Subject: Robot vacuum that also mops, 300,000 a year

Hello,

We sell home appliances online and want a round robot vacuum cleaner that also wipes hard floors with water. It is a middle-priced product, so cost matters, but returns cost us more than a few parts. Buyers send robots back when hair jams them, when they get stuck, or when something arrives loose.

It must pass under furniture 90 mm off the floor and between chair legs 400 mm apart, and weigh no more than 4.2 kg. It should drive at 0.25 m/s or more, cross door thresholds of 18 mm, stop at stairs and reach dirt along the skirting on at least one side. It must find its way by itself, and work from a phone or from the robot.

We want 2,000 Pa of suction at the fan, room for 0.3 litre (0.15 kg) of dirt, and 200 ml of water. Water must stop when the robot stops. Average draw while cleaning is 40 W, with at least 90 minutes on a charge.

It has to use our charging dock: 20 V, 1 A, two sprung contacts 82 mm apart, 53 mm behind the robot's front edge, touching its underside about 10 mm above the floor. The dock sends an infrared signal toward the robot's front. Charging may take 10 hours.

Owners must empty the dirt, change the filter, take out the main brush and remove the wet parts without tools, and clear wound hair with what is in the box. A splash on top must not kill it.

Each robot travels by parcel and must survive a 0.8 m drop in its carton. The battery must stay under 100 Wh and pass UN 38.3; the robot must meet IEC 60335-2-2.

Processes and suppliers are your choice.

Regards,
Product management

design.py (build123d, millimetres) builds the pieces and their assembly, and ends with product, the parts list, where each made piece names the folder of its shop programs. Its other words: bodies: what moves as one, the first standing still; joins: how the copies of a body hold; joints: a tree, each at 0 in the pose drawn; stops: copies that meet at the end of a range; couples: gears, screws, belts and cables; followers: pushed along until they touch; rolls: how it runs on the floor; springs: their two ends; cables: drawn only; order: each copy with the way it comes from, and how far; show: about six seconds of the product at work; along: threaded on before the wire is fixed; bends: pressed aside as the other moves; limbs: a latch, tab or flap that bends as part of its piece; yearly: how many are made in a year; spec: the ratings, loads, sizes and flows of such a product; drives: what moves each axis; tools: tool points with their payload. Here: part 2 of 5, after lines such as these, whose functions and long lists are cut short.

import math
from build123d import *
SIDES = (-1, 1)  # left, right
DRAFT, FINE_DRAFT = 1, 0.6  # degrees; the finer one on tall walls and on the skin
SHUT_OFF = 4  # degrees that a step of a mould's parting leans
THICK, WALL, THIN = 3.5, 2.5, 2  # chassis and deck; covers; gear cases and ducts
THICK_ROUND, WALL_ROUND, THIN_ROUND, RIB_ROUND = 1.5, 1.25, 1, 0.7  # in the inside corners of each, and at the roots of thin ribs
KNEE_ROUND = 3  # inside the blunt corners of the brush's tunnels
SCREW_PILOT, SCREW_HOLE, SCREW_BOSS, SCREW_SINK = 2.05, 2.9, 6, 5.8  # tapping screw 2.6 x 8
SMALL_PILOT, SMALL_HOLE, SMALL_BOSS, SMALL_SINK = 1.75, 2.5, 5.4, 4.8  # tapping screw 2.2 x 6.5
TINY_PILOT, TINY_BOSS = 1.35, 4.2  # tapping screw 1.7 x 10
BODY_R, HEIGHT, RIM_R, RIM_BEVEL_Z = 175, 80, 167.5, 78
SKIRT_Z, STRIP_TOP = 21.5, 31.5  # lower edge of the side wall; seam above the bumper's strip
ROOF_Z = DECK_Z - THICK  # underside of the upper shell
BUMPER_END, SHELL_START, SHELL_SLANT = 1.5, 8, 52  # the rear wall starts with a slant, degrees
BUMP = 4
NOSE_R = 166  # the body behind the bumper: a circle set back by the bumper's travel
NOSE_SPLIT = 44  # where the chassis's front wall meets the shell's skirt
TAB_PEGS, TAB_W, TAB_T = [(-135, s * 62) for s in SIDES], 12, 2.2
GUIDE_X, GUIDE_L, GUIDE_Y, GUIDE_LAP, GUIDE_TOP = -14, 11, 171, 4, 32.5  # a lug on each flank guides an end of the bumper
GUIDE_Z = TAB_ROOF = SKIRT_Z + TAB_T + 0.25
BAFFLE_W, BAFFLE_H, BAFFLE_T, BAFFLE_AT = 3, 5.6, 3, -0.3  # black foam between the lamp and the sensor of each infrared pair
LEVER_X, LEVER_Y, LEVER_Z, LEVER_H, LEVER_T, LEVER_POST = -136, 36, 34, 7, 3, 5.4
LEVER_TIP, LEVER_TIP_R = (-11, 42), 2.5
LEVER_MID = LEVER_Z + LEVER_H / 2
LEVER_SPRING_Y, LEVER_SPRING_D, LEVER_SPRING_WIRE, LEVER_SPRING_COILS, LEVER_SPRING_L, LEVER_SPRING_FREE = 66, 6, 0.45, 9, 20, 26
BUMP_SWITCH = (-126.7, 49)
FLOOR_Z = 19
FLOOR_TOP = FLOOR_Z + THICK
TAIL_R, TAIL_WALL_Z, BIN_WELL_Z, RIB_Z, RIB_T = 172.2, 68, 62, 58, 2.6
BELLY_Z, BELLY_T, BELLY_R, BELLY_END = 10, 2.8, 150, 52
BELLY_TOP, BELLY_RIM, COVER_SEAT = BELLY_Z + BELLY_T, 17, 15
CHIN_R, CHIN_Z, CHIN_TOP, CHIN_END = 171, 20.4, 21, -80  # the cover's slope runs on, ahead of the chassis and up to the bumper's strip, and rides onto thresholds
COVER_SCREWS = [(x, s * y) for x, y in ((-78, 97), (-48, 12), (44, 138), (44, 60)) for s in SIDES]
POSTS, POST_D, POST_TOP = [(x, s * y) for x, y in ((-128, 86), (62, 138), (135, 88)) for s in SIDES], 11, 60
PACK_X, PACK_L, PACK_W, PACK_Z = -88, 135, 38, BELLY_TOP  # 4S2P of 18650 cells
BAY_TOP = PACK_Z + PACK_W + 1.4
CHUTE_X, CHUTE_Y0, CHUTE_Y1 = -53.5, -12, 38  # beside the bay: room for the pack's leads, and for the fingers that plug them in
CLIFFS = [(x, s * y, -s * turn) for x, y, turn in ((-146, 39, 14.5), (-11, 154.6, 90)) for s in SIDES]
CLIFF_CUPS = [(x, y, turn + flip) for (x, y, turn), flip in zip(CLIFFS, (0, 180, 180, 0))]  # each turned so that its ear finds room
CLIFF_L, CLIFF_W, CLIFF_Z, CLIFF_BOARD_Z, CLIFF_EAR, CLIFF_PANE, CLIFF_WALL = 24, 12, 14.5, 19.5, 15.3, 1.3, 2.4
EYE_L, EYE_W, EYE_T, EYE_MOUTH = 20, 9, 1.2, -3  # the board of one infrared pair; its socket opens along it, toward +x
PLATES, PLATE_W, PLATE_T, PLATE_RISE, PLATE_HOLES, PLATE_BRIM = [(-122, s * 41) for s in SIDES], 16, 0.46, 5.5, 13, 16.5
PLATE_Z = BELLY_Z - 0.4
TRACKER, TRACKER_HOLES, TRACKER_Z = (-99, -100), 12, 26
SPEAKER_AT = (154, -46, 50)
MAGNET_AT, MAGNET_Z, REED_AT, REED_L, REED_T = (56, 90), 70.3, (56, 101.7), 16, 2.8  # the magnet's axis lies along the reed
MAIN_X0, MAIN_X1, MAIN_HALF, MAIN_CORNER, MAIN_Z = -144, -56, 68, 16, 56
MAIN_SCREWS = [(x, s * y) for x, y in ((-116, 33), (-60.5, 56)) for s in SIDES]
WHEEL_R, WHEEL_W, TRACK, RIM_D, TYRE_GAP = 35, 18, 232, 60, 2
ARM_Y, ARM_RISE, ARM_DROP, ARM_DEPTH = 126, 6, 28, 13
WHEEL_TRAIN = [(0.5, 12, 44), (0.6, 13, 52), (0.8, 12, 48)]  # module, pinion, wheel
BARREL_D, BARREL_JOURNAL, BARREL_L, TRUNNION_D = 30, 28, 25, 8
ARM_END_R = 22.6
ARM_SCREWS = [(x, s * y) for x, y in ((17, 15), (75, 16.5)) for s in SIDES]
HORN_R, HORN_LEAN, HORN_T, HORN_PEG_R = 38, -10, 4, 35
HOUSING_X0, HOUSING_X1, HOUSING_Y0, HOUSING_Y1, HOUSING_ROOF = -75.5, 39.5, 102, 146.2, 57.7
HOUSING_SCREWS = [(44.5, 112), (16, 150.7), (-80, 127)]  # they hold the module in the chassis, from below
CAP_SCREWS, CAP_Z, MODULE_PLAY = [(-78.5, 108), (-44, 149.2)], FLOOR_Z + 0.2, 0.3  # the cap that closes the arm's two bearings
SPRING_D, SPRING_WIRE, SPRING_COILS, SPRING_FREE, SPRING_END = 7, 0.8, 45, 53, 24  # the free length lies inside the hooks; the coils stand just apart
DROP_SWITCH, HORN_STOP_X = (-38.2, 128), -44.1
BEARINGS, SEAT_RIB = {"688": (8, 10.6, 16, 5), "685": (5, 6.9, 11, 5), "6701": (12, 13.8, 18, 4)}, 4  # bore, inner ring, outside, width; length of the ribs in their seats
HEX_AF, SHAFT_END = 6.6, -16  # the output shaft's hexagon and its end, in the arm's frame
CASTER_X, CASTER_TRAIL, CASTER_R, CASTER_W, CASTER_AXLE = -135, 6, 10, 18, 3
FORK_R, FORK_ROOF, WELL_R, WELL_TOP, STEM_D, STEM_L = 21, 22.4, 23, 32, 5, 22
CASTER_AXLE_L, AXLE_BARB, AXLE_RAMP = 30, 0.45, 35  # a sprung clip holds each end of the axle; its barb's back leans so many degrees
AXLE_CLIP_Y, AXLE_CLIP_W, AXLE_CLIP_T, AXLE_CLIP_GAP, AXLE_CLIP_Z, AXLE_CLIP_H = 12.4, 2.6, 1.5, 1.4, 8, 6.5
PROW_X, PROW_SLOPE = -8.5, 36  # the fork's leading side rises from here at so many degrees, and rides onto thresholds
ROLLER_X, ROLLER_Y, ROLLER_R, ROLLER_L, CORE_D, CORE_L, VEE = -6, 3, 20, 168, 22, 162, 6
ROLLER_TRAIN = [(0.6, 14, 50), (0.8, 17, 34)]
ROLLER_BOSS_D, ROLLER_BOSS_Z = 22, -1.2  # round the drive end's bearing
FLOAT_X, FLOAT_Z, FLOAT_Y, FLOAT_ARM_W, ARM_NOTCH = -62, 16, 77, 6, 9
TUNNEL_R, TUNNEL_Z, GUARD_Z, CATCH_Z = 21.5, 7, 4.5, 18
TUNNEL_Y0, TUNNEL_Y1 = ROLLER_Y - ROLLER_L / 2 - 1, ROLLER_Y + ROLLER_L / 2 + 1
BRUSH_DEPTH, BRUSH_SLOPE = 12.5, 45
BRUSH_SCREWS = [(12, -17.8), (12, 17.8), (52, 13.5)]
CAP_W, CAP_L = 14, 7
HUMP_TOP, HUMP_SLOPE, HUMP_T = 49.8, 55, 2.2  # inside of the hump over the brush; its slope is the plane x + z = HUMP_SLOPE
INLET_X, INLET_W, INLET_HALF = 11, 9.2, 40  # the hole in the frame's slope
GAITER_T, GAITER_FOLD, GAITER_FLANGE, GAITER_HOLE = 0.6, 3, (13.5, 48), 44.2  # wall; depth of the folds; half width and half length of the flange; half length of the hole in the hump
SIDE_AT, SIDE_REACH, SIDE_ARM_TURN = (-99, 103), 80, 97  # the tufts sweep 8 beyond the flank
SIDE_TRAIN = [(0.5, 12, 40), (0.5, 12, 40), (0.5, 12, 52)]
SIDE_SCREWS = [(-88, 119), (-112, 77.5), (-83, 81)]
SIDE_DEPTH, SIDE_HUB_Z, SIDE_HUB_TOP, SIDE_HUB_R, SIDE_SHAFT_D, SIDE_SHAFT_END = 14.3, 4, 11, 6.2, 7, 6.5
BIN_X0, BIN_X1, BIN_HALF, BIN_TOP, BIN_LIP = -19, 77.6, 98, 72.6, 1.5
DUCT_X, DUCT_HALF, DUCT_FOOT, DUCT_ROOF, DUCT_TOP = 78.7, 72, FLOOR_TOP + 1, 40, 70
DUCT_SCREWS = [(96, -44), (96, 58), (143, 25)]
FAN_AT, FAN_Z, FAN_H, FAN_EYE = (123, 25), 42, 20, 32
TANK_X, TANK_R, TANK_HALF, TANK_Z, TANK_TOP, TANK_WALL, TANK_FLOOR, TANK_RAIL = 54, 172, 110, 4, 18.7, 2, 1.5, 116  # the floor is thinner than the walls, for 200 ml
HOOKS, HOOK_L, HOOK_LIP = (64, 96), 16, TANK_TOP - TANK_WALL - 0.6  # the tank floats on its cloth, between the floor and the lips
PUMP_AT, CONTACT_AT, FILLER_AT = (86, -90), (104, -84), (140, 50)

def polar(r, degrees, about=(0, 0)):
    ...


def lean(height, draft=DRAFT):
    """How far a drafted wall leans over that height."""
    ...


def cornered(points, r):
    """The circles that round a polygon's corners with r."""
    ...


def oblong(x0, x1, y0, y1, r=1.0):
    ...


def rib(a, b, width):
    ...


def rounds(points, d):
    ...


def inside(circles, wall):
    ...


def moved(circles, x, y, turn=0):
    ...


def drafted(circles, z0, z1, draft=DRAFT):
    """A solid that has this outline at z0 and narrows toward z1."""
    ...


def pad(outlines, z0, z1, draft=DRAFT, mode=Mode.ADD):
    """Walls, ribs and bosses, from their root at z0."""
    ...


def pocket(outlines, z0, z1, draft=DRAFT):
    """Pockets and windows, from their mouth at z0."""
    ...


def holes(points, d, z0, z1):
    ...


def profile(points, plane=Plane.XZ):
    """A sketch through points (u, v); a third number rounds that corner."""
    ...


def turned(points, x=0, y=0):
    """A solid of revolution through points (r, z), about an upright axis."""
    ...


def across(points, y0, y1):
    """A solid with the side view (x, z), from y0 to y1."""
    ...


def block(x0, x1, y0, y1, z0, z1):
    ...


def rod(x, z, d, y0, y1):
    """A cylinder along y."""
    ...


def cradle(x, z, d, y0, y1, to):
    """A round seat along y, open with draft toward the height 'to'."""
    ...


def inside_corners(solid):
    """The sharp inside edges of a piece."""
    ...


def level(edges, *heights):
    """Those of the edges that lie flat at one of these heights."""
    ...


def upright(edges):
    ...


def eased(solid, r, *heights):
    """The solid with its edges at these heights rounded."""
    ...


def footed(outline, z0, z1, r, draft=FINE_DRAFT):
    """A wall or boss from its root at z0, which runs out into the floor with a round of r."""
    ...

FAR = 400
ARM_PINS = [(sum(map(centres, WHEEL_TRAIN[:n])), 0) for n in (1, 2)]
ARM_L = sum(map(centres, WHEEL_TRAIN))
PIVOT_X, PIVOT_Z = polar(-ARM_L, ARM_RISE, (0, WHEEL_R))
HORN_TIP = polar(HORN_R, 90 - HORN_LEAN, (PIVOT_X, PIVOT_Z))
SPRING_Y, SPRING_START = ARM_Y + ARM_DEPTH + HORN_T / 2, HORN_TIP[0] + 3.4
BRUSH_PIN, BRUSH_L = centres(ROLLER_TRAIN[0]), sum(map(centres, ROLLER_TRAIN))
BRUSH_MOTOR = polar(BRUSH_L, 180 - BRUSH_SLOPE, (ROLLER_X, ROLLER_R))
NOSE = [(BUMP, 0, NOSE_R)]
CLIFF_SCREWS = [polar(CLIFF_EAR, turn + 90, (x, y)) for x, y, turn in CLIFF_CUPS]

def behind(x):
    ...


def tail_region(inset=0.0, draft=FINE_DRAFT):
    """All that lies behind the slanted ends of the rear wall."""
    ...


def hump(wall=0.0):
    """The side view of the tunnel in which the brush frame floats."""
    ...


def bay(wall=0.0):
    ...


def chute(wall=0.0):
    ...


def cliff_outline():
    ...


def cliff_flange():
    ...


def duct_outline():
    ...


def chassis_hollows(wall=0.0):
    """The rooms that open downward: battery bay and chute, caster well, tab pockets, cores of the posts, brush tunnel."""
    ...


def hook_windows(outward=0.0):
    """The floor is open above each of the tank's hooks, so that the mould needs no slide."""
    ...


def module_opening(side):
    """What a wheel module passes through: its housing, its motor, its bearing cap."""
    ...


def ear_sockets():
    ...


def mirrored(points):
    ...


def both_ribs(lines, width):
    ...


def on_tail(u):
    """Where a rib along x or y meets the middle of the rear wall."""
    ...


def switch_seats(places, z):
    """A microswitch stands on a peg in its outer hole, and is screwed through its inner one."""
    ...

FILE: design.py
def make_chassis():
    nose = drafted(NOSE, FLOOR_Z, HEIGHT, FINE_DRAFT)
    taper = lean(TAIL_WALL_Z - FLOOR_TOP, FINE_DRAFT)
    tail_wall = [(TAIL_R - THICK, FLOOR_TOP), (TAIL_R, FLOOR_TOP), (TAIL_R - taper, TAIL_WALL_Z), (TAIL_R - THICK + taper, TAIL_WALL_Z)]
    plate_screws = [(x, y + t * PLATE_HOLES) for x, y in PLATES for t in SIDES]
    tracker_screws = [(TRACKER[0] + t * TRACKER_HOLES, TRACKER[1]) for t in SIDES]
    lever_posts, ears, ear_top = mirrored([(LEVER_X, LEVER_Y)]), mirrored(HOUSING_SCREWS), FLOOR_TOP + WALL
    spring_seat, spring_low = LEVER_X + LEVER_T / 2 + LEVER_SPRING_L, LEVER_MID - LEVER_SPRING_D / 2 - 0.1
    switch_z, roof = LEVER_MID - SWITCH_T / 2, TAB_ROOF
    sx, sy, sz = SPEAKER_AT
    with BuildPart() as chassis:
        # floor and outer walls
        add(drafted(NOSE, FLOOR_Z, NOSE_SPLIT, FINE_DRAFT) - behind(SHELL_START - 5))
        pocket([inside(NOSE, WALL + 0.1)], NOSE_SPLIT, FLOOR_TOP, FINE_DRAFT)
        add(drafted(NOSE, FLOOR_Z, FLOOR_TOP, FINE_DRAFT))
        add(turned([(0, FLOOR_Z), (TAIL_R - 1.5, FLOOR_Z), (TAIL_R, SKIRT_Z - 0.2), (TAIL_R, FLOOR_TOP), (0, FLOOR_TOP)]) & tail_region(1))
        add((turned(tail_wall) & tail_region(2.9)) - drafted(oblong(120, FAR, SPEAKER_AT[1] - 14, OUTLET_MOUTH[0] / 2 + 3), TAIL_WALL_Z, FAN_Z - 5.5))  # open for exhaust and speaker
        flanks = [block(-FAR, FAR, s * (NOSE_R - 5), s * FAR, SKIRT_Z - 0.2, FAR) for s in SIDES]
        add([(tail_region(-0.3) - tail_region(2.9)) & flank for flank in flanks], mode=Mode.SUBTRACT)  # the upper shell's slanted ends stand here
        fillet(level(inside_corners(chassis.part), FLOOR_TOP).sort_by(Axis.X)[0], THICK_ROUND)
        # the rear half: the bin's well, and a grid of ribs that stiffens the floor and ties the posts to the wall
        corner = (BIN_X1 + 3.6, BIN_HALF + 3.6)
        pad(rounds([post for post in POSTS if post[0] > 0], POST_D), FLOOR_TOP, POST_TOP, FINE_DRAFT)
        pad(both_ribs([((HOUSING_X1 + 2.2, corner[1]), corner), (corner, (corner[0], 76.5))], THICK), FLOOR_TOP, BIN_WELL_Z, FINE_DRAFT)
        ties = [(polar(4.8, a := math.degrees(math.atan2(y, x)), (x, y)), polar(TAIL_R - 1.8, a)) for x, y in POSTS if x > 0 and y > 0]
        grid = [((x, y), (on_tail(y), y)) for x, y in ((corner[0], 76.5), corner, (HOUSING_X1 + 3, 124))] + [((x, y), (x, on_tail(x))) for x, y in ((50, corner[1] + 22.4), (86, corner[1]))]
        pad(both_ribs([*ties, *grid, ((118, 76.5), (118, corner[1]))], RIB_T) + [rib((118, -76.5), (118, -44), RIB_T), rib((118, -56), (138, -56), RIB_T), rib((138, -76.5), (138, -56), RIB_T)], FLOOR_TOP, RIB_Z, FINE_DRAFT)
        fillet([edge for edge in upright(inside_corners(chassis.part)) if edge.center().X > HOUSING_X1], WALL_ROUND)
        fillet([edge for edge in level(inside_corners(chassis.part), FLOOR_TOP) if edge.center().X > 2 * SHELL_START], THIN_ROUND)
        # housings that stand on the floor
        pad([oblong(PACK_X - PACK_W / 2 - 1 - THICK, PACK_X + PACK_W / 2 + 1 + THICK, -PACK_L / 2 - 4.2, PACK_L / 2 + 4.2, 5), chute(WALL + 0.3)], FLOOR_Z, BAY_TOP + THICK)
        add(across(hump(HUMP_T), -HOUSING_Y0, HOUSING_Y0) & drafted(oblong(-60, 60, TUNNEL_Y0 + 2, HOUSING_Y0 - MODULE_PLAY), FLOOR_Z, HEIGHT, FINE_DRAFT))
        pad([rib((CHUTE_X + 1.4 if y in (4, 32) else PACK_X + PACK_W / 2 + 2.4, y), (ROLLER_X - 30.4, y), RIB_T) for y in (-20, 4, 32, 66)], FLOOR_TOP, FLOOR_TOP + 16, FINE_DRAFT)
        ahead = lambda edge: edge.center().X < ROLLER_X - TUNNEL_R and abs(edge.center().Y) < HOUSING_Y0
        fillet(upright(inside_corners(chassis.part)).filter_by(ahead), WALL_ROUND)
        fillet(level(inside_corners(chassis.part), FLOOR_TOP).filter_by(ahead), THIN_ROUND)
        pocket(rounds(MAIN_SCREWS, SCREW_BOSS + 6.4), MAIN_Z, FLOOR_TOP, FINE_DRAFT)  # room for the mould between the bay and the board's posts
        add(footed([(CASTER_X, 0, WELL_R + THICK)], FLOOR_TOP, WELL_TOP + THICK, WALL_ROUND, DRAFT) & drafted(inside(NOSE, 1), FLOOR_Z, HEIGHT, 0))
        pocket(rounds(CLIFF_SCREWS[:2], SMALL_BOSS + 1), WELL_TOP + THICK, FLOOR_TOP, FINE_DRAFT)  # room for the front cliff sensors' ears
        pad(rounds([(CASTER_X, 0)], STEM_D + 5), WELL_TOP, FORK_ROOF + STEM_L + 0.5)
        add([drafted(rib((-BODY_R, y), (x + BUMP + 0.3, y), TAB_W + 4.8), FLOOR_Z, roof + THIN) & nose for x, y in TAB_PEGS])
        add([footed([(x, y, POST_D / 2)], FLOOR_TOP, POST_TOP, THIN_ROUND) for x, y in POSTS if x < 0])
        add([footed(post, FLOOR_TOP, MAIN_Z, THIN_ROUND) for post in rounds(MAIN_SCREWS, SCREW_BOSS + 1.2)])
        pad(rounds(DUCT_SCREWS, SCREW_SINK + 4), FLOOR_TOP, FLOOR_TOP + WALL)
        pad(rounds(lever_posts, LEVER_POST + 3), FLOOR_TOP, LEVER_Z - 0.1)
        add(chassis_hollows(), mode=Mode.SUBTRACT)
        seats = [inside(side_outline(), -0.1)] + [inside(housing_outline(s), -0.2) for s in SIDES] + [moved(inside(cliff_flange(), -0.15), *place) for place in CLIFF_CUPS]
        pocket(seats, FLOOR_TOP + THICK_ROUND, FLOOR_TOP, 0)  # the rounds give way where the side gearbox, the wheel housings and the cliff sensors stand
        # ribs that tie the front posts to the walls
        pad(both_ribs([((-116, 29.8), (-116, 19.5)), ((-112.8, 33), (-109.6, 33))], RIB_T), FLOOR_TOP, LEVER_Z - 1, FINE_DRAFT)
        pad([moved(oblong(3.7, 6.8, -4.2, 4.2, 0.5), x, y, math.degrees(math.atan2(y, x - BUMP))) for x, y in POSTS if x < 0], FLOOR_TOP, NOSE_SPLIT - 0.5, FINE_DRAFT)
        # under the floor: skirts round the battery and the brush
        add(footed(bay(THIN), FLOOR_Z, BELLY_TOP + 0.4, THIN_ROUND, DRAFT).cut(drafted(bay(), BELLY_TOP, FLOOR_Z, 0), drafted(chute(), FLOOR_Z, BELLY_TOP, -DRAFT)))
        skirts = [rib((ROLLER_X - 31.6, -25), (ROLLER_X - 31.6, 70), HUMP_T), rib((38, -98), (38, 98), HUMP_T)]
        add([footed(skirt, FLOOR_Z, BELLY_TOP + 0.4, RIB_ROUND, DRAFT) for skirt in skirts])
        # wheel modules: each comes up through its opening, and its ears lie in three sockets
        for s in SIDES:
            towers = [drafted(inside(ear, -MODULE_PLAY - THIN), FLOOR_TOP, ear_top + THIN) for ear in housing_ears(s)]
            add([tower - drafted(inside(housing_outline(s), -MODULE_PLAY), FLOOR_TOP, HEIGHT, -DRAFT) for tower in towers])
            pocket(module_opening(s), FLOOR_Z, FLOOR_TOP, 0)
        add(ear_sockets(), mode=Mode.SUBTRACT)
        pad(rounds(ears, SCREW_BOSS), ear_top + THIN, ear_top + 6.5)
        holes(ears, SCREW_PILOT, ear_top, ear_top + 6.5)
        pad(rounds(COVER_SCREWS, SCREW_BOSS), FLOOR_Z, COVER_SEAT)
        holes(COVER_SCREWS, SCREW_PILOT, COVER_SEAT, FLOOR_TOP)
        # brush module: room for its motor and arms, the seats of its pivot pins, the dirt's way
        pocket([oblong(BRUSH_MOTOR[0] - 19, BRUSH_MOTOR[0] + 14.6, -HOUSING_Y0 - 3, -27, 2)], HEIGHT, FLOOR_Z, FINE_DRAFT)
        pocket([oblong(FLOAT_X + 1, ROLLER_X - 16, s * FLOAT_Y - FLOAT_ARM_W / 2 - 0.3, s * FLOAT_Y + FLOAT_ARM_W / 2 + 0.3, 0.5) for s in SIDES], FLOOR_Z, FLOOR_Z + ARM_NOTCH, 0)
        cheeks = [s * FLOAT_Y + t * (FLOAT_ARM_W / 2 + 1.8) for s in SIDES for t in SIDES]
        pad([oblong(FLOAT_X - 4, FLOAT_X + 4, y - 1.5, y + 1.5, 0.5) for y in cheeks], FLOOR_Z, FLOAT_Z - 1.2)
        add([cradle(FLOAT_X, FLOAT_Z, 3.2, y - 2, y + 2, BELLY_Z) for y in cheeks], mode=Mode.SUBTRACT)
        pocket([oblong(INLET_X - 2.8, INLET_X + 12.2, ROLLER_Y - GAITER_HOLE, ROLLER_Y + GAITER_HOLE, 2)], FLOOR_Z, HEIGHT, 0)
        # caster, side brush, sensors, charging plates
        holes([(CASTER_X, 0)], STEM_D - 0.06, WELL_TOP, HEIGHT)
        holes([SIDE_AT], SIDE_SHAFT_D + 4.8, FLOOR_Z, FLOOR_TOP)
        holes(SIDE_SCREWS, SMALL_HOLE, FLOOR_Z, FLOOR_TOP)
        pocket(rounds(SIDE_SCREWS, SMALL_SINK), FLOOR_Z, FLOOR_TOP - THIN)
        pocket([moved(inside(cliff_outline(), -0.1), *place) for place in CLIFFS], FLOOR_Z, FLOOR_TOP, 0)
        pad(rounds(CLIFF_SCREWS, TINY_BOSS), FLOOR_Z, FLOOR_Z - 1)
        holes(CLIFF_SCREWS, SMALL_PILOT, FLOOR_Z - 1, FLOOR_TOP)
        (x, y), reed = REED_AT, MAGNET_Z - REED_T / 2  # the bin's reed switch lies on the well's wall, against a stop
        pad([rib((x - REED_L / 2 + 1, corner[1]), (x + REED_L / 2 + 1.2, corner[1]), 2.6)], BIN_WELL_Z, reed, FINE_DRAFT)
        pad(rounds([(x + REED_L / 2 + 1.2, corner[1])], 2.2), reed, reed + REED_T)
        pad(rounds(tracker_screws, SMALL_BOSS), FLOOR_TOP, TRACKER_Z)
        holes(tracker_screws, SMALL_PILOT, FLOOR_Z, TRACKER_Z)
        holes([TRACKER], 13, FLOOR_Z, FLOOR_TOP)
        pad(rounds(plate_screws, SMALL_BOSS), FLOOR_Z, PLATE_Z + PLATE_RISE + PLATE_T)
        pad(rounds([(x, y) for x, y in plate_screws if abs(y) < PLATES[1][1]], SMALL_BOSS), FLOOR_TOP, FLOOR_TOP + 1.5)
        holes(plate_screws, SMALL_PILOT, BELLY_Z, FLOOR_TOP + 1.5)
        holes([(x, y) for x, y in PLATES], 3.6, FLOOR_Z, FLOOR_TOP)  # for their leads
        # bumper: pegs for the tabs, a lug for each end, and each lever's post, spring seat, switch stand and notch
        pad(rounds(TAB_PEGS, SCREW_BOSS), roof, SKIRT_Z - 0.25)
        pad(rounds(TAB_PEGS, SCREW_BOSS), roof, roof + 4.5)
        holes(TAB_PEGS, SCREW_PILOT, SKIRT_Z - 1, roof + 4.5)
        pad(rounds(lever_posts, LEVER_POST), LEVER_Z - 0.1, LEVER_Z + LEVER_H + 0.2, FINE_DRAFT)
        holes(lever_posts, SCREW_PILOT, LEVER_Z - 2, HEIGHT)
        spans = [sorted((s * (NOSE_R - 2), s * GUIDE_Y)) for s in SIDES]
        pad([oblong(GUIDE_X, GUIDE_X + GUIDE_L, *span, 0.5) for span in spans], GUIDE_Z, GUIDE_Z + WALL)
        pad([oblong(x, x + THIN, *span, 0.5) for x in (GUIDE_X, GUIDE_X + GUIDE_L - THIN) for span in spans], GUIDE_Z, GUIDE_TOP)
        springs, switches = [s * LEVER_SPRING_Y for s in SIDES], mirrored([BUMP_SWITCH])
        backs = [oblong(spring_seat - 0.1, spring_seat + 2.1, y - 5.2, y + 5.2, 0.5) for y in springs]
        pad(backs + [oblong(spring_seat - 6, spring_seat + 1, y + t * 4.2 - 1, y + t * 4.2 + 1, 0.5) for y in springs for t in SIDES], FLOOR_TOP, LEVER_Z + LEVER_H, FINE_DRAFT)
        pad([oblong(spring_seat - 6, spring_seat + 1, y - 0.9, y + 0.9, 0.5) for y in springs], FLOOR_TOP, spring_low, FINE_DRAFT)
        pad([rib((x, y - SWITCH_PITCH / 2), (x, y + SWITCH_PITCH / 2), TINY_BOSS) for x, y in switches], FLOOR_TOP, switch_z)
        switch_seats(switches, switch_z)
        tip = LEVER_Y + LEVER_TIP[1]
        pocket([oblong(-155, -135, *sorted((s * (tip - 8), s * (tip + 6)))) for s in SIDES], NOSE_SPLIT, LEVER_Z - 1)
        # screw holes of the posts
        holes(POSTS, SCREW_HOLE, POST_TOP - WALL, POST_TOP)
        holes(MAIN_SCREWS, SCREW_PILOT, MAIN_Z - 9, MAIN_Z)
        holes(DUCT_SCREWS, SCREW_HOLE, FLOOR_TOP, FLOOR_TOP + WALL)
        # rear: the rib that locates the intake duct, speaker stand, tank hooks and contacts
        add(drafted(inside(duct_outline(), WALL + 0.2), FLOOR_TOP, DUCT_FOOT + 2) - drafted(inside(duct_outline(), WALL + 1.4), DUCT_FOOT + 2, FLOOR_TOP, 0))
        pad([oblong(sx, sx + 2.6, sy - 16.5, sy + 16.5, 0.8), oblong(sx, sx + 5, sy - 18, sy - 13.6, 0.8)], FLOOR_TOP, sz + 8)
        pad([rib((sx - 6, sy + t * 15.5), (sx + 1, sy + t * 15.5), 2) for t in SIDES], FLOOR_TOP, sz + 4)
        pad([rib((sx - 6, sy), (sx + 1, sy), 2)], FLOOR_TOP, sz - SPEAKER_D / 2 - 0.2)
        add(Pos(0, sy) * Rot(0, 0, 90) * cradle(0, sz, SPEAKER_D - 4.4, -sx - 4, -sx + 0.2, HEIGHT), mode=Mode.SUBTRACT)
        pocket(hook_windows(), FLOOR_Z, FLOOR_TOP, 0)
        pad([oblong(HOOKS[0], HOOKS[1] + HOOK_L, *sorted((s * (TANK_RAIL + 0.3), s * (TANK_RAIL + 2.5))), 0.3) for s in SIDES], FLOOR_Z, HOOK_LIP, 0)
        pad([oblong(x, x + HOOK_L, *sorted((s * (TANK_RAIL - 1.8), s * (TANK_RAIL + 2.5))), 0.3) for x in HOOKS for s in SIDES], HOOK_LIP, HOOK_LIP - THIN, 0)
        pocket([moved(inside(contact_outline(), -0.06), *CONTACT_AT)], FLOOR_Z, FLOOR_TOP, 0)
    return chassis.part


def wheel_slot(s):
    half = [(-42, HOUSING_Y0 + THIN), (HOUSING_X1 - THIN, HOUSING_Y0 + THIN), (HOUSING_X1 - THIN, HOUSING_Y1 - 1.6), (-68, HOUSING_Y1 - 1.6), (-68, ARM_Y - 1.5), (-42, ARM_Y - 1.5)]
    return cornered([(x, s * y) for x, y in half], 3)


def belly(wall=0.0):
    """The bottom cover's dish, or with a wall the room in it."""
    rise = (FLOOR_Z - BELLY_Z) / (NOSE_R - BELLY_R)
    dish = turned([(0, BELLY_Z + wall), (BELLY_R - 0.3 * wall, BELLY_Z + wall, 12), (NOSE_R - 1.6 * wall, BELLY_RIM + wall * (1 - 1.3 * rise)), (NOSE_R - 1.6 * wall, FLOOR_Z + wall), (0, FLOOR_Z + wall)], BUMP)
    return dish & drafted(oblong(-FAR, BELLY_END - wall, -FAR, FAR), FLOOR_Z + wall, 0, 3)


def make_bottom_cover():
    tab_seat = SKIRT_Z - 0.25
    with BuildPart() as cover:
        add(belly())
        add(belly(BELLY_T), mode=Mode.SUBTRACT)
        fillet(level(inside_corners(cover.part), BELLY_TOP), THICK_ROUND)
        pad(rounds(COVER_SCREWS, SCREW_SINK + 4), BELLY_Z + 0.8, COVER_SEAT)
        pad(rounds(TAB_PEGS, SCREW_SINK + 4.4), BELLY_Z + 2, tab_seat)
        cheeks = [s * FLOAT_Y + t * (FLOAT_ARM_W / 2 + 1.8) for s in SIDES for t in SIDES]
        pad([oblong(FLOAT_X - 1.4, FLOAT_X + 1.4, y - 1.2, y + 1.2, 0.3) for y in cheeks], BELLY_TOP, FLOAT_Z - 1.55, 0)  # they keep the brush frame's pins in their seats
        pad([rib((x, -68), (x, 68), 1.8) for x in (-58, -41)] + [rib((-58, y), (-41, y), 1.8) for y in (-68, -46, -24, 24, 46, 68)], BELLY_TOP, FLOOR_Z - 0.3)
        pocket(rounds(COVER_SCREWS, SCREW_SINK), BELLY_Z, COVER_SEAT - 2.4)
        pocket(rounds(TAB_PEGS, SCREW_SINK + 0.2), BELLY_Z, tab_seat - 2.4)
        holes(COVER_SCREWS + TAB_PEGS, SCREW_HOLE, BELLY_Z, HEIGHT)
        openings = [wheel_slot(s) for s in SIDES] + [oblong(ROLLER_X - 30, ROLLER_X + 32, -HOUSING_Y0 + 1, HOUSING_Y0 - 1, 2)]
        openings += [[(CASTER_X, 0, WELL_R)], [(*SIDE_AT, 12)], [(*TRACKER, 7)]]
        openings += [moved(oblong(-CLIFF_W / 2 - 12, CLIFF_W / 2 + 0.6, -CLIFF_L / 2 - 0.6, CLIFF_L / 2 + 0.6, 2.6), *place) for place in CLIFFS]
        openings += [oblong(x - PLATE_W / 2 - 0.4, x + PLATE_W / 2 + 0.4, y - PLATE_W / 2 - 0.4, y + PLATE_W / 2 + 0.4, 0.6) for x, y in PLATES]
        pocket(openings, BELLY_Z, FLOOR_Z + 1, 0)
        chin = [(NOSE_R - 1.5, BELLY_RIM), (NOSE_R, BELLY_RIM), (CHIN_R, CHIN_Z), (CHIN_R, CHIN_TOP), (NOSE_R + 0.4, CHIN_TOP), (NOSE_R + 0.3, FLOOR_Z), (NOSE_R - 1.5, FLOOR_Z)]
        add(turned(chin, BUMP) - behind(CHIN_END))  # it bridges the notches of the front cliff sensors
    return cover.part


def cliff_room():
    return oblong(0.6 - EYE_W / 2, EYE_W / 2 - 0.6, 0.2 - EYE_L / 2, EYE_L / 2 - 0.2)


def make_cliff_housing():
    """A cup of infrared-passing plastic, held by one screw; the baffle and the board lie in it."""
    with BuildPart() as housing:
        pad([cliff_outline()], FLOOR_TOP - WALL, CLIFF_Z, 2)
        pad([cliff_outline()], FLOOR_TOP - WALL, FLOOR_TOP, 0)
        pad([cliff_flange(), rib((0, CLIFF_L / 2), (0, CLIFF_EAR), SMALL_BOSS)], FLOOR_TOP, FLOOR_TOP + THIN, 0)
        pocket([oblong(-EYE_W / 2 - 0.2, EYE_W / 2 + 0.2, -EYE_L / 2 - 0.2, EYE_L / 2 + 0.2, 0.6)], FLOOR_TOP + THIN, CLIFF_BOARD_Z)
        pocket([cliff_room()], CLIFF_BOARD_Z, CLIFF_Z + CLIFF_PANE)
        holes([(0, CLIFF_EAR)], SMALL_HOLE, FLOOR_TOP, FLOOR_TOP + THIN)
    return housing.part


def make_cliff_baffle():
    """Opaque: one tube for the lamp, one for the sensor. The wall between them stands on the pane, and is too wide for the pane's reflection to pass under it."""
    low = CLIFF_Z + CLIFF_PANE
    with BuildPart() as baffle:
        pad([inside(cliff_room(), 0.1)], CLIFF_BOARD_Z, low)
        pocket([oblong(1.8 - EYE_W / 2, EYE_W / 2 - 1.8, *sorted((s * CLIFF_WALL / 2, s * (EYE_L / 2 - 1.4))), 0.6) for s in SIDES], CLIFF_BOARD_Z, low)
    return baffle.part


def make_eye_baffle():
    """Squeezed between a bumper sensor's board and the window, from edge to edge of the slot."""
    return make_pad(BAFFLE_W, BAFFLE_H, BAFFLE_T, 0.5)


def make_charging_plate():
    """A hat section: its crown shows beside the caster, its brims take the screws."""
    half, brim, r = PLATE_W / 2, PLATE_BRIM, PLATE_T
    outer = [(-brim, PLATE_RISE), (-half, PLATE_RISE, r), (-half, 0, r + PLATE_T), (half, 0, r + PLATE_T), (half, PLATE_RISE, r), (brim, PLATE_RISE)]
    inner = [(brim, PLATE_RISE + PLATE_T), (half - PLATE_T, PLATE_RISE + PLATE_T, r + PLATE_T), (half - PLATE_T, PLATE_T, r), (PLATE_T - half, PLATE_T, r), (PLATE_T - half, PLATE_RISE + PLATE_T, r + PLATE_T), (-brim, PLATE_RISE + PLATE_T)]
    with BuildPart() as plate:
        extrude(profile(outer + inner, Plane.YZ), half, both=True)
        holes([(0, s * PLATE_HOLES) for s in SIDES], SMALL_HOLE, 0, 2 * PLATE_RISE)
    return plate.part


def make_bumper_lever(side):
    """Turns on its post; its nose follows the bumper, its back works the switch, its peg takes the spring."""
    elbow, spring = (0, LEVER_TIP[1] - 7), LEVER_SPRING_Y - LEVER_Y
    with BuildPart() as lever:
        for z in (0, LEVER_H):
            pad([[(0, 0, LEVER_POST / 2 + 2)], rib((0, 0), elbow, LEVER_T), [(*elbow, LEVER_T / 2), (*LEVER_TIP, LEVER_TIP_R - 0.02)]], LEVER_H / 2, z, FINE_DRAFT)
        pocket([[(0, 0, LEVER_POST / 2 + 0.15)]], 0, LEVER_H, -FINE_DRAFT)
        with Locations(Location((0, spring, LEVER_H / 2), (0, 90, 0))):
            Cone(2.3, 1.7, LEVER_T / 2 + 2.5, align=(Align.CENTER, Align.CENTER, Align.MIN))
        if side < 0:
            mirror(about=Plane.XZ, mode=Mode.REPLACE)
    return lever.part


def make_spring(outer, wire, length):
    with BuildPart() as spring:
        pad(rounds([(0, 0)], outer), 0, length, 0)
        holes([(0, 0)], outer - 2 * wire, 0, length)
    return spring.part


# ---- Caster

def fork_pocket(wall=0.0):
    return inside(oblong(CASTER_TRAIL - CASTER_R - 1, CASTER_TRAIL + CASTER_R + 1, -CASTER_W / 2 - 0.4, CASTER_W / 2 + 0.4, 2), -wall)


def fork_bowl(wall=0.0):
    bowl = turned([(0, 6 + wall), (FORK_R - 3 - 0.5 * wall, 6 + wall, 5 - wall), (FORK_R - wall, 16), (FORK_R + 0.1 - wall, FORK_ROOF + wall), (0, FORK_ROOF + wall)])
    return bowl - Pos(PROW_X, 0, 6) * Rot(0, PROW_SLOPE, 0) * block(-FAR, FAR, -FAR, FAR, -FAR, wall)


AXLE_FRONT = CASTER_TRAIL - CASTER_AXLE / 2
AXLE_CLIP_X = AXLE_FRONT - 2 * AXLE_CLIP_T - AXLE_CLIP_GAP
BARB_TOUCH = polar(CASTER_AXLE / 2, 180 + AXLE_RAMP, (CASTER_TRAIL, CASTER_R))
BARB_ROOT, BARB_TIP = [(x, BARB_TOUCH[1] - (x - BARB_TOUCH[0]) / math.tan(math.radians(AXLE_RAMP))) for x in (AXLE_FRONT - 0.05, AXLE_FRONT + AXLE_BARB)]


def axle_seat():
    """Open downward; the robot's weight keeps the axle against its crown."""
    reach = CASTER_AXLE_L / 2 + 0.3
    return cradle(CASTER_TRAIL, CASTER_R, CASTER_AXLE + 0.06, -reach, reach, 0)


def clip_sides(side):
    """An axle clip tapers toward its top, where steel shuts on steel."""
    lane = oblong(-FORK_R, FORK_R, *sorted((side * AXLE_CLIP_Y, side * (AXLE_CLIP_Y + AXLE_CLIP_W))))
    return drafted(lane, AXLE_CLIP_Z - 1, AXLE_CLIP_Z + AXLE_CLIP_H + 1, SHUT_OFF)


def axle_clip(side):
    """An arch on the fork's floor, ahead of the axle. Its free leg ends in the barb, with a lead-in below it."""
    front, foot, top, slope = AXLE_CLIP_X, AXLE_CLIP_Z - 0.5, AXLE_CLIP_Z + AXLE_CLIP_H, lean(AXLE_CLIP_H)
    near, far, crown = front + AXLE_CLIP_T, AXLE_FRONT - AXLE_CLIP_T, top - AXLE_CLIP_T
    outside = [(front, foot), (front + slope, top, 2), (BARB_ROOT[0] - slope, top, 2), BARB_ROOT, BARB_TIP, (BARB_ROOT[0], AXLE_CLIP_Z)]
    return across([*outside, (far, AXLE_CLIP_Z), (far - slope, crown, 0.55), (near + slope, crown, 0.55), (near, foot)], -FAR, FAR) & clip_sides(side)


def make_caster_fork():
    windows = [oblong(AXLE_CLIP_X + AXLE_CLIP_T + 0.1, CASTER_TRAIL, *sorted((s * (AXLE_CLIP_Y - 0.9), s * (AXLE_CLIP_Y + AXLE_CLIP_W + 0.9))), 0.5) for s in SIDES]
    with BuildPart() as fork:
        add(fork_bowl())
        add(fork_bowl(THIN), mode=Mode.SUBTRACT)
        add(drafted(fork_pocket(THIN), 6, FORK_ROOF + THIN) & fork_bowl().fuse(block(-FAR, FAR, -FAR, FAR, 16, HEIGHT)))
        pad(rounds([(0, 0)], STEM_D + 4.6), FORK_ROOF, WELL_TOP - 0.1)
        fillet([edge for edge in level(inside_corners(fork.part), FORK_ROOF + THIN) if edge.is_closed], THIN_ROUND)
        add(eased(drafted(fork_pocket(), 6, FORK_ROOF, FINE_DRAFT), THIN_ROUND, FORK_ROOF), mode=Mode.SUBTRACT)
        pocket(rounds([(0, 0)], STEM_D + 0.4), WELL_TOP, FORK_ROOF, FINE_DRAFT)
        add(axle_seat(), mode=Mode.SUBTRACT)
        pocket(windows, 0, AXLE_CLIP_Z + AXLE_CLIP_H, 0)  # the floor is open under each clip, so that the mould needs no slide
        add([axle_clip(s) for s in SIDES])
    return fork.part


def make_caster_roller():
    half, bore = CASTER_W / 2, CASTER_AXLE / 2 + 0.1
    with BuildPart() as roller:  # a barrel, cored from both ends
        with BuildSketch(Plane.XZ):
            with BuildLine():
                ThreePointArc((CASTER_R - 1.4, 0.6 - half), (CASTER_R, 0), (CASTER_R - 1.4, half - 0.6))
                upper = [(CASTER_R - 1.4, half - 0.6), (CASTER_R - 3, half - 0.6), (CASTER_R - 3.2, 1), (bore + 2.2, 1), (bore + 2, half), (bore + 0.1, half)]
                Polyline(*upper, (bore, 0), *[(r, -z) for r, z in upper[::-1]])
            make_face()
        revolve(axis=Axis.Z)
    return roller.part


STEM_KNURL = (12, 20)  # rolled where the stem is pressed into the chassis


def stem_points():
    r = STEM_D / 2
    return [(0, -1.5), (3.7, -1.5), (4, -1.2), (4, 0), (r, 0), (r, STEM_L - 0.6), (r - 0.35, STEM_L), (0, STEM_L)]


def make_caster_stem():
    with BuildPart() as stem:
        revolve(profile(stem_points()), Axis.Z)
    return stem.part

# ---- Gears

PRESSURE_ANGLE, SHIFT, BACKLASH = 20, 0.3, 0.16  # pinions are shifted out and wheels in; backlash in modules, for each gear
GEAR_PLAY, PINION_L, SHAFT_FLAT = 0.2, 4.6, 0.3  # play along the pins; length of the motors' pinions; depth of the flat on their shafts
# Compound gears: the spans of wheel, pinion and hub along the pin. Output gears: the span of the teeth.
FIRST_GEAR = (4.4, 7.4), (7.4, 12.4), (THIN + GEAR_PLAY, ARM_DEPTH - GEAR_PLAY)
SECOND_GEAR = (8.6, 12.2), (2.6, 8.6), (THIN + GEAR_PLAY, ARM_DEPTH - GEAR_PLAY)
ROLLER_GEAR = (8.2, 11.8), (2.6, 8.2), (THIN + GEAR_PLAY, BRUSH_DEPTH - GEAR_PLAY)
ROLLER_GATE_R = 4.6  # where the compound gear is fed, from its axis
SIDE_GEAR = (3.6, 6.2), (0, 3.6), (0, 6.4)
OUTPUT_TEETH, ROLLER_TEETH, SIDE_TEETH = (2.9, 7.7), (4.3, 7.9), (FLOOR_TOP + THIN + 0.5, FLOOR_TOP + THIN + 3.4)


def teeth(module, count, shift):
    """An involute gear's outline with a tooth on +x; each flank is one arc."""
    pitch, angle = module * count / 2, math.radians(PRESSURE_ANGLE)
    base, root, tip = pitch * math.cos(angle), pitch - (1.25 - shift) * module, pitch + (0.95 + shift) * module
    involute = lambda r: math.tan(a := math.acos(min(base / r, 1))) - a
    half = lambda r: math.degrees((math.pi / 2 + 2 * shift * math.tan(angle) - BACKLASH) / count + involute(pitch) - involute(r))
    foot = max(base, root)
    flank = [(r, half(r)) for r in (foot, (foot + tip) / 2, tip)]
    edges, step = [], 360 / count
    for k in range(count):
        up, down = [polar(r, k * step - a) for r, a in flank], [polar(r, k * step + a) for r, a in flank[::-1]]
        gap = [polar(root, k * step + flank[0][1]), polar(root, (k + 1) * step - flank[0][1])] if root < foot - 0.02 else []
        path = [down[-1], *gap, polar(foot, (k + 1) * step - flank[0][1])]
        edges += [Edge.make_three_point_arc(*up), Edge.make_line(up[-1], down[0]), Edge.make_three_point_arc(*down), *map(Edge.make_line, path, path[1:])]
    return Face(Wire(edges))


def pinion_teeth(stage, z0, z1):
    extrude(Pos(0, 0, z0) * teeth(stage[0], stage[1], SHIFT), z1 - z0, dir=(0, 0, 1))


def wheel_teeth(stage, z0, z1):
    extrude(Pos(0, 0, z0) * teeth(stage[0], stage[2], -SHIFT), z1 - z0, dir=(0, 0, 1))


def meshed(train, ways):
    """How far each gear is turned so that its teeth mesh, from the motor's pinion to the output, which stands at 0.
    ways: the direction from each shaft to the next, from the motor on."""
    turns = [0]
    for (_, pinion, wheel), way in zip(train[::-1], ways[::-1]):
        turns.append(way - (180 - (way + 180 - turns[-1]) * wheel) / pinion)
    return [t % 360 for t in turns[::-1]]


def make_pinion(stage, shaft, length):
    with BuildPart() as pinion:
        pinion_teeth(stage, 0, length)
        add(drafted([(0, 0, shaft / 2 - 0.04)], 0, length, 0) - behind(shaft / 2 - SHAFT_FLAT - 0.03), mode=Mode.SUBTRACT)  # pressed on the motor's shaft, over its flat and knurl
    return pinion.part


def make_compound_gear(driven, driving, pin, wheel, pinion, hub):
    """The wheel of one stage and the pinion of the next; wheel, pinion and hub are spans along the pin."""
    with BuildPart() as gear:
        wheel_teeth(driven, *wheel)
        pinion_teeth(driving, *pinion)
        pad(rounds([(0, 0)], pin + 2.4), *hub, 0)
        holes([(0, 0)], pin + 0.12, *hub)
    return gear.part


def make_first_wheel_gear():
    return make_compound_gear(*WHEEL_TRAIN[:2], 2, *FIRST_GEAR)


def make_second_wheel_gear():
    return make_compound_gear(*WHEEL_TRAIN[1:], 3, *SECOND_GEAR)


def make_roller_compound_gear():
    return make_compound_gear(*ROLLER_TRAIN, 3, *ROLLER_GEAR)


def make_side_compound_gear():
    return make_compound_gear(*SIDE_TRAIN[:2], 2, *SIDE_GEAR)


def hexagon(across_flats):
    return cornered([polar(across_flats / math.sqrt(3), 60 * k) for k in range(6)], 0.5)


def square(side):
    return oblong(-side / 2, side / 2, -side / 2, side / 2, 0.8)


def make_wheel_output_gear():
    """Its shaft runs in a 688 and a 685 bearing, and ends in the hexagon that drives the hub."""
    (low, high), rim = OUTPUT_TEETH, WHEEL_TRAIN[2][0] * (WHEEL_TRAIN[2][2] / 2 - 4)
    with BuildPart() as gear:
        wheel_teeth(WHEEL_TRAIN[2], low, high)
        pocket([[(0, 0, rim)]], high, low + 2.4)
        revolve(profile([(0, -8.6), (3.7, -8.6), (4.02, -8.2), (4.02, -2), (5.1, -2), (5.2, low + 0.1), (3.3, low + 0.1), (3.3, 8.2), (2.52, 8.2), (2.52, 12.6), (2.2, 13), (0, 13)]), Axis.Z)
        pad([hexagon(HEX_AF)], -8.6, SHAFT_END, FINE_DRAFT)
        holes([(0, 0)], SCREW_PILOT, SHAFT_END, SHAFT_END + 7)
        pocket([[(0, 0, 1.4)]], 13, SHAFT_END + 9, FINE_DRAFT)
    return gear.part


def make_roller_gear():
    """Its hub runs in a sealed 6701 bearing and holds the roller's square; a pin in the cover carries its other end."""
    with BuildPart() as gear:
        wheel_teeth(ROLLER_TRAIN[1], *ROLLER_TEETH)
        revolve(profile([(0, -THIN), (5.7, -THIN), (6.02, -1.6), (6.02, 4), (6.8, 4), (6.8, 4.5), (0, 4.5)]), Axis.Z)
        pad(rounds([(0, 0)], 7), ROLLER_TEETH[1], BRUSH_DEPTH - GEAR_PLAY)
        pocket([square(7.4)], -THIN, 4.2)
        holes([(0, 0)], 3.12, 6.2, BRUSH_DEPTH)
    return gear.part


def make_side_output_gear():
    top = FLOOR_TOP + THIN + GEAR_PLAY
    with BuildPart() as gear:
        wheel_teeth(SIDE_TRAIN[2], *SIDE_TEETH)
        pad(rounds([(0, 0)], SIDE_SHAFT_D + 3), top, SIDE_TEETH[0], 0)
        pad(rounds([(0, 0)], SIDE_SHAFT_D), top, SIDE_HUB_TOP, FINE_DRAFT)
        pad([hexagon(5.6)], SIDE_HUB_TOP, SIDE_SHAFT_END)  # goes through the brush, so that the screw clamps its washer on solid acetal
        holes([(0, 0)], SMALL_PILOT, SIDE_HUB_Z, SIDE_HUB_TOP + 2.5)
        pocket([[(0, 0, 1.7)]], SIDE_TEETH[1], SIDE_HUB_TOP + 4.5)
    return gear.part


# ---- Wheel modules

def arm_outline():
    return [(0, 0, BARREL_D / 2), (ARM_L, 0, ARM_END_R)]


def gearbox_room(outline, bosses, z0, z1, r=0):
    """The room for the gears, its floor's edge rounded with r, less the screw bosses that stand in it."""
    room = drafted(inside(outline, 1.7), z1, z0, FINE_DRAFT)
    return (eased(room, r, z0) if r else room).cut(*[drafted(boss, z0, z1, FINE_DRAFT) for boss in rounds(bosses, SMALL_BOSS + 0.2)])


def pilot_holes(points, z0, z1):
    """For a screw from each end; the mould's two pins meet in the middle."""
    for z in (z0, z1):
        pocket(rounds(points, SMALL_PILOT + 0.05), z, (z0 + z1) / 2, FINE_DRAFT)


def motor_seat(motor, x=0, y=0, z0=0, z1=THIN):
    """Holes for a motor's boss and its two screws."""
    holes([(x, y)], motor["boss"] + 0.1, z0, z1)
    holes([(x, y + s * motor["screws"]) for s in SIDES], 2.8, z0, z1)


def bearing_seat(name, mouth, floor, x=ARM_L):
    """A drafted bore about the axle; its eight ribs are crushed by the bearing, and take up the moulding's scatter."""
    r = BEARINGS[name][2] / 2
    pocket([[(x, 0, r + 0.05 + lean(mouth - floor))]], mouth, floor)
    pad(rounds([polar(r + 0.3, a, (x, 0)) for a in range(0, 360, 45)], 0.8), floor, floor + math.copysign(min(SEAT_RIB, abs(mouth - floor) - 0.5), mouth - floor), 0)


def make_arm_case():
    with BuildPart() as case:
        pad([arm_outline(), *rounds(ARM_SCREWS, SMALL_BOSS)], ARM_DEPTH, 0, FINE_DRAFT)
        add(gearbox_room(arm_outline(), ARM_SCREWS, THIN, ARM_DEPTH, THIN_ROUND), mode=Mode.SUBTRACT)
        pad(rounds(ARM_PINS, 5.6), 0, -1.3)  # the gears' pins are shut in between case and cover
        collar = HOUSING_Y0 + THIN + 0.5 - ARM_Y
        barrel = [(0, 0, BARREL_D / 2 - 0.2)]  # the motor's barrel, on whose end the arm swings
        pad([barrel], 0, collar, FINE_DRAFT)
        add(footed(inside(barrel, 0.05), 0, -2, THIN_ROUND) & drafted(inside(arm_outline(), 0.4), 0, -2, 0))
        pad([[(0, 0, BARREL_JOURNAL / 2)]], collar, -BARREL_L, FINE_DRAFT)
        add(eased(drafted([(0, 0, WHEEL_MOTOR["d"] / 2 + 0.4)], -BARREL_L, 0, FINE_DRAFT), THIN_ROUND, 0), mode=Mode.SUBTRACT)  # the motor's can is rounded too
        motor_seat(WHEEL_MOTOR)
        add(footed([(ARM_L, 0, 10.2)], 0, -8.4, THIN_ROUND, DRAFT))  # the bearing's boss reaches into the hub and keeps hair out
        bearing_seat("688", THIN, -7)
        holes([(ARM_L, 0)], 13, -8.4, -7)
        holes(ARM_PINS[:1], 1.98, 0, THIN)
        holes(ARM_PINS[1:], 2.96, 0, THIN)
        pocket(rounds(ARM_SCREWS, SMALL_PILOT + 0.05), ARM_DEPTH, THIN, FINE_DRAFT)
    return case.part


def make_arm_cover(side):
    """Closes the gears; carries the outer trunnion, and the horn for the spring with the peg for the drop switch."""
    up = 90 - HORN_LEAN - ARM_RISE
    tip, peg, top = polar(HORN_R, up), polar(HORN_PEG_R, up), ARM_DEPTH + THIN
    with BuildPart() as cover:
        pad([arm_outline()], ARM_DEPTH, top, 20)
        pad([arm_outline()[1:], *rounds(ARM_SCREWS, SMALL_BOSS)], ARM_DEPTH, top, 0)
        pad([[(*polar(13, up), 4.2), (*tip, 2.5)]], ARM_DEPTH, ARM_DEPTH + HORN_T)
        pad(rounds([peg], 4), ARM_DEPTH, 3)
        pad(rounds([(0, 0)], TRUNNION_D + 3), top, HOUSING_Y1 - THIN - 0.3 - ARM_Y)
        pad(rounds([(0, 0)], TRUNNION_D), top, HOUSING_Y1 + 0.3 - ARM_Y, 0)
        pocket(rounds([(0, 0)], TRUNNION_D - 3), ARM_DEPTH, HOUSING_Y1 - 1.5 - ARM_Y)
        pad([[(ARM_L, 0, 7.2)]], ARM_DEPTH, 8.3)
        bearing_seat("685", 8, ARM_DEPTH + 0.4)  # 0.2 deeper than the bearing, so that the cover doesn't load it
        holes([(ARM_L, 0)], 8.4, 8, ARM_DEPTH + 0.8)
        pad(rounds(ARM_PINS, 5.6), top, top + 2.4)
        for pin, d in zip(ARM_PINS, (2, 3)):
            holes([pin], d + 0.05, ARM_DEPTH, top + 1.3)
        holes(ARM_SCREWS, SMALL_HOLE, ARM_DEPTH, top)
        holes([polar(HORN_R - 0.3, up)], 1.6, ARM_DEPTH - 1, ARM_DEPTH + HORN_T)  # the spring's hook goes in here
        if side > 0:
            mirror(about=Plane.XZ, mode=Mode.REPLACE)
    return cover.part


def make_wheel_hub():
    """Its own frame is the arm's, about the axle."""
    outer, inner, r = TRACK / 2 + WHEEL_W / 2 - ARM_Y, TRACK / 2 - WHEEL_W / 2 - ARM_Y, RIM_D / 2
    middle, seat, web = (outer + inner) / 2, SHAFT_END - THIN, inner + 2.6
    with BuildPart() as hub:
        revolve(profile([(0, seat), (5.4, seat), (5.6, inner + 0.4), (r - 2.4, inner + 0.4), (r - 2.4, inner), (r - 0.1, inner), (r, middle - 1), (r + 1.2, middle - 1), (r + 1.2, middle + 1), (r, middle + 1), (r - 0.1, outer),
                         (r - 2.2, outer), (r - 2.5, web), (7.6, web), (7.5, SHAFT_END + 0.5), (5.8, SHAFT_END + 0.5), (5.7, -8.8), (0, -8.8)]), Axis.Z)
        add(drafted([(0, 0, 12.8)], web, outer - 0.6, FINE_DRAFT) - drafted([(0, 0, 11.2)], outer, inner, FINE_DRAFT))  # runs round the bearing's boss
        fillet([edge for edge in level(inside_corners(hub.part), web) if edge.radius > 10], THIN_ROUND)
        pad([rib(polar(12.2, a), polar(r - 1.6, a), 1.6) for a in range(0, 360, 45)], web, outer - 3, FINE_DRAFT)
        pocket([hexagon(HEX_AF + 0.15)], -8.6, SHAFT_END, FINE_DRAFT)
        holes([(0, 0)], SCREW_HOLE, seat, SHAFT_END)
    return hub.part


def make_tyre():
    """Two staggered rows of tread blocks, moulded over the hub's rim."""
    outer, inner, r, blocks = TRACK / 2 + WHEEL_W / 2 - ARM_Y, TRACK / 2 - WHEEL_W / 2 - ARM_Y, RIM_D / 2, 20
    middle = (outer + inner) / 2
    with BuildPart() as tyre:
        revolve(profile([(r - 0.1, inner), (WHEEL_R - 0.15, inner, 1), (WHEEL_R, middle), (WHEEL_R - 0.15, outer, 1), (r - 0.1, outer), (r, middle + 1), (r + 1.2, middle + 1), (r + 1.2, middle - 1), (r, middle - 1)]), Axis.Z)
        groove = oblong(WHEEL_R - 2.2, WHEEL_R + 3, -2.2, 2.2, 0.8)
        pocket([moved(groove, 0, 0, 360 * (k + 0.25) / blocks) for k in range(blocks)], outer, middle + 0.6)
        pocket([moved(groove, 0, 0, 360 * (k + 0.75) / blocks) for k in range(blocks)], inner, middle - 0.6)
    return tyre.part


def housing_outline(side=1):
    corners = [(HOUSING_X0 + 4, HOUSING_Y0 + 4, 4), (HOUSING_X1 - 4, HOUSING_Y0 + 4, 4), (HOUSING_X1 - 10, HOUSING_Y1 - 10, 10), (HOUSING_X0 + 10, HOUSING_Y1 - 10, 10)]
    return [(x, side * y, r) for x, y, r in corners[::side]]


def housing_ears(side=1):
    """The three ears by which the module is screwed in."""
    roots = [(min(max(x, HOUSING_X0 + 2), HOUSING_X1 - 3), min(y, HOUSING_Y1 - 2)) for x, y in HOUSING_SCREWS]
    return [rib((x, side * y), (u, side * v), SCREW_BOSS + 1) for (x, y), (u, v) in zip(HOUSING_SCREWS, roots)]


def cap_ears(side=1):
    return [rib((x, side * y), (max(x, HOUSING_X0 + 0.5), side * min(y, HOUSING_Y1 - 0.5)), SMALL_BOSS) for x, y in CAP_SCREWS]


def housing_body(wall=0.0):
    """The right wheel housing's box and arch, or with a wall the room under them."""
    roof = HOUSING_ROOF + THIN - wall
    box = drafted(inside(housing_outline(), wall), FLOOR_TOP, roof, FINE_DRAFT)
    cheeks = drafted(inside(oblong(-60, 60, HOUSING_Y0 + 0.4, ARM_Y + 3.4, 3), wall), HOUSING_ROOF - 1, HEIGHT, DRAFT)
    arch = rod(0, WHEEL_R, 2 * (WHEEL_R + TYRE_GAP + THIN - wall), 0, FAR) & cheeks
    if wall:
        box, arch = eased(box, THIN_ROUND, roof), arch.fillet(THIN_ROUND, [edge for edge in arch.edges() if (edge @ 0.5).Z > HOUSING_ROOF and abs((edge % 0.5).Y) < 0.5])
    return box.fuse(arch)


def housing_notches():
    """The upper halves of the arm's two bearings, and the gaps that the cap's saddles fill."""
    notches = []
    for d, half, y0, y1 in ((BARREL_JOURNAL, 17, HOUSING_Y0 - 2, HOUSING_Y0 + 12), (TRUNNION_D, 7, HOUSING_Y1 - 5, HOUSING_Y1 + 1.5)):
        gap = oblong(PIVOT_X - half, PIVOT_X + half, y0, y1, 0.6)
        bearing = rod(PIVOT_X, PIVOT_Z, d + 0.25, y0, y1) & drafted(oblong(-FAR, FAR, y0, y1, 3), FLOOR_TOP, HOUSING_ROOF, SHUT_OFF)
        notches.append(bearing.fuse(drafted(gap, FLOOR_TOP, PIVOT_Z, SHUT_OFF)))
    return notches


def make_wheel_housing(side):
    roof, (x, y) = HOUSING_ROOF + THIN, DROP_SWITCH
    stop = HORN_STOP_X
    with BuildPart() as housing:
        add(housing_body())
        fillet(level(inside_corners(housing.part), roof).sort_by(Axis.Y)[-1], THIN_ROUND)
        pad(housing_ears(), FLOOR_TOP, FLOOR_TOP + WALL, 0)
        pad(cap_ears(), FLOOR_TOP, FLOOR_TOP + 5.5)
        add([housing_body(THIN), *housing_notches()], mode=Mode.SUBTRACT)
        holes(HOUSING_SCREWS, SCREW_HOLE, FLOOR_TOP, FLOOR_TOP + WALL)
        holes(CAP_SCREWS, SMALL_PILOT, FLOOR_TOP, FLOOR_TOP + 5.5)
        slot = [(HORN_TIP[0] - 5, ARM_Y + 2), (HORN_TIP[0] + 17.4, ARM_Y + 2), (HORN_TIP[0] + 17.4, ARM_Y + ARM_DEPTH - 0.6), (stop, ARM_Y + ARM_DEPTH - 0.6), (stop, HOUSING_Y1 - 2.6), (HORN_TIP[0] - 5, HOUSING_Y1 - 2.6)]
        pocket([cornered(slot, 0.4)], HOUSING_ROOF - THIN_ROUND, roof, 0)  # the horn's slot; its rear end stops the drop
        pad([oblong(SPRING_END, SPRING_END + 3.2, SPRING_Y - 3.5, SPRING_Y + 3.5)], roof, HORN_TIP[1] + 4)  # the spring's post
        pocket([oblong(SPRING_END - 1, SPRING_END + 4.2, SPRING_Y - 0.6, SPRING_Y + 0.6, 0.3)], HORN_TIP[1] + 4, HORN_TIP[1])  # the notch for its hook
        pad(rounds([(x, y - SWITCH_PITCH / 2)], TINY_BOSS), HOUSING_ROOF, roof - 6)
        switch_seats([DROP_SWITCH], roof)
        add(footed(rib((-26, SPRING_Y - 5), (SPRING_END - 3, SPRING_Y - 5), 1.6), roof, ROOF_Z - 0.6, RIB_ROUND))  # keeps the leads out of the spring
        if side < 0:
            mirror(about=Plane.XZ, mode=Mode.REPLACE)
    return housing.part


def cap_seats(grow=0.0):
    """The arm's two journals, with their play."""
    return [rod(PIVOT_X, PIVOT_Z, d + 0.25 + grow, y - 2, y + 4) for d, y in ((BARREL_JOURNAL, HOUSING_Y0), (TRUNNION_D, HOUSING_Y1 - THIN))]


def make_pivot_cap(side):
    """Screwed under the wheel housing, it shuts the arm in: its two saddles are the lower halves of the bearings."""
    inner, outer = (HOUSING_Y0, HOUSING_Y0 + THIN + 0.2), (HOUSING_Y1 - THIN, HOUSING_Y1)
    with BuildPart() as cap:
        add(drafted(housing_outline(), FLOOR_TOP, CAP_Z) & drafted(oblong(-FAR, PIVOT_X + 17.5, 0, FAR), FLOOR_TOP, CAP_Z))
        pad(cap_ears(), FLOOR_TOP, FLOOR_TOP - THIN, 0)
        pocket([inside(housing_outline(), THIN)], CAP_Z, FLOOR_TOP)
        pad([oblong(HOUSING_X0, PIVOT_X + 18, *inner, 0.5)], FLOOR_TOP, BELLY_TOP + 0.3, FINE_DRAFT)
        pad([oblong(PIVOT_X - 16.5, PIVOT_X + 16.5, *inner, 0.5), oblong(PIVOT_X - 6.5, PIVOT_X + 6.5, *outer, 0.5)], FLOOR_TOP, PIVOT_Z - 0.1)
        add(cap_seats(), mode=Mode.SUBTRACT)
        holes(CAP_SCREWS, SMALL_HOLE, CAP_Z, FLOOR_TOP)
        if side < 0:
            mirror(about=Plane.XZ, mode=Mode.REPLACE)
    return cap.part


# ---- Brush module

def brush_outline():
    return [(0, 0, 14), (BRUSH_PIN, -0.01, 18.2), (BRUSH_L, 0, 16.6), (BRUSH_PIN, 0.01, 18.2)]


def make_brush_case():
    with BuildPart() as case:
        pad([brush_outline(), *rounds(BRUSH_SCREWS, SMALL_BOSS)], BRUSH_DEPTH, 0, FINE_DRAFT)
        add(gearbox_room(brush_outline(), BRUSH_SCREWS, THIN, BRUSH_DEPTH), mode=Mode.SUBTRACT)
        motor_seat(ROLLER_MOTOR)
        holes([(BRUSH_PIN, 0)], 2.96, 0, THIN)
        pad(rounds([(BRUSH_L, 0)], ROLLER_BOSS_D), 0, ROLLER_BOSS_Z)
        pad(rounds([(BRUSH_L, 0)], ROLLER_BOSS_D), THIN, 3.8)
        bearing_seat("6701", 3.8, 0, BRUSH_L)
        holes([(BRUSH_L, 0)], 15, -0.3, 0)  # clear of the inner ring
        holes([(BRUSH_L, 0)], 12.8, ROLLER_BOSS_Z, 0)  # a lip keeps hair from the seal
        pilot_holes(BRUSH_SCREWS, 0, BRUSH_DEPTH)
    return case.part


def make_brush_cover():
    top = BRUSH_DEPTH + THIN
    with BuildPart() as cover:
        pad([brush_outline(), *rounds(BRUSH_SCREWS, SMALL_BOSS)], BRUSH_DEPTH, top, 0)
        pad(rounds([(BRUSH_PIN, 0), (BRUSH_L, 0)], 7), top, top + 1.6)
        holes([(BRUSH_PIN, 0)], 3.05, BRUSH_DEPTH, top)
        near, far, floor = ROLLER_GATE_R - 1.4, ROLLER_GATE_R + 1.4, BRUSH_DEPTH + 0.5
        add(turned([(near, BRUSH_DEPTH), (far, BRUSH_DEPTH), (far - 0.3, floor), (near + 0.3, floor)], BRUSH_PIN), mode=Mode.SUBTRACT)  # the scar of the gear's gate runs in this groove
        holes([(BRUSH_L, 0)], 2.96, BRUSH_DEPTH, top + 0.5)
        holes(BRUSH_SCREWS, SMALL_HOLE, BRUSH_DEPTH, top)
    return cover.part


def tunnel(wall=0.0):
    """The room round the roller, or with a wall the frame's outside: round at the front, a flat slope at the rear."""
    r = TUNNEL_R + wall
    corner = r * math.tan(math.radians(22.5))
    knees = [knee if wall else (*knee, KNEE_ROUND) for knee in ((corner, r), (r, corner))]
    side = [(-r - 0.4, TUNNEL_Z - ROLLER_R), (-r, r, r - 1), *knees, (r + 0.3, TUNNEL_Z - ROLLER_R)]
    ends = drafted(oblong(-60, 60, TUNNEL_Y0 - wall, TUNNEL_Y1 + wall), TUNNEL_Z, HEIGHT, FINE_DRAFT)
    room = across([(ROLLER_X + p[0], ROLLER_R + p[1], *p[2:]) for p in side], -FAR, FAR) & ends
    return room if wall else room.fillet(THIN_ROUND, [edge for edge in room.edges() if (edge @ 0.5).Z > TUNNEL_Z + 1 and abs((edge % 0.5).Y) < 0.5])


def cap_pocket(wall=0.0):
    return drafted(inside(oblong(ROLLER_X - CAP_W / 2 - 0.3, ROLLER_X + CAP_W / 2 + 0.3, TUNNEL_Y1 - 1.5 + wall, TUNNEL_Y1 + CAP_L + 1.7, 0.5), -wall), TUNNEL_Z, ROLLER_R + CAP_W / 2 + 0.1 + wall, FINE_DRAFT)
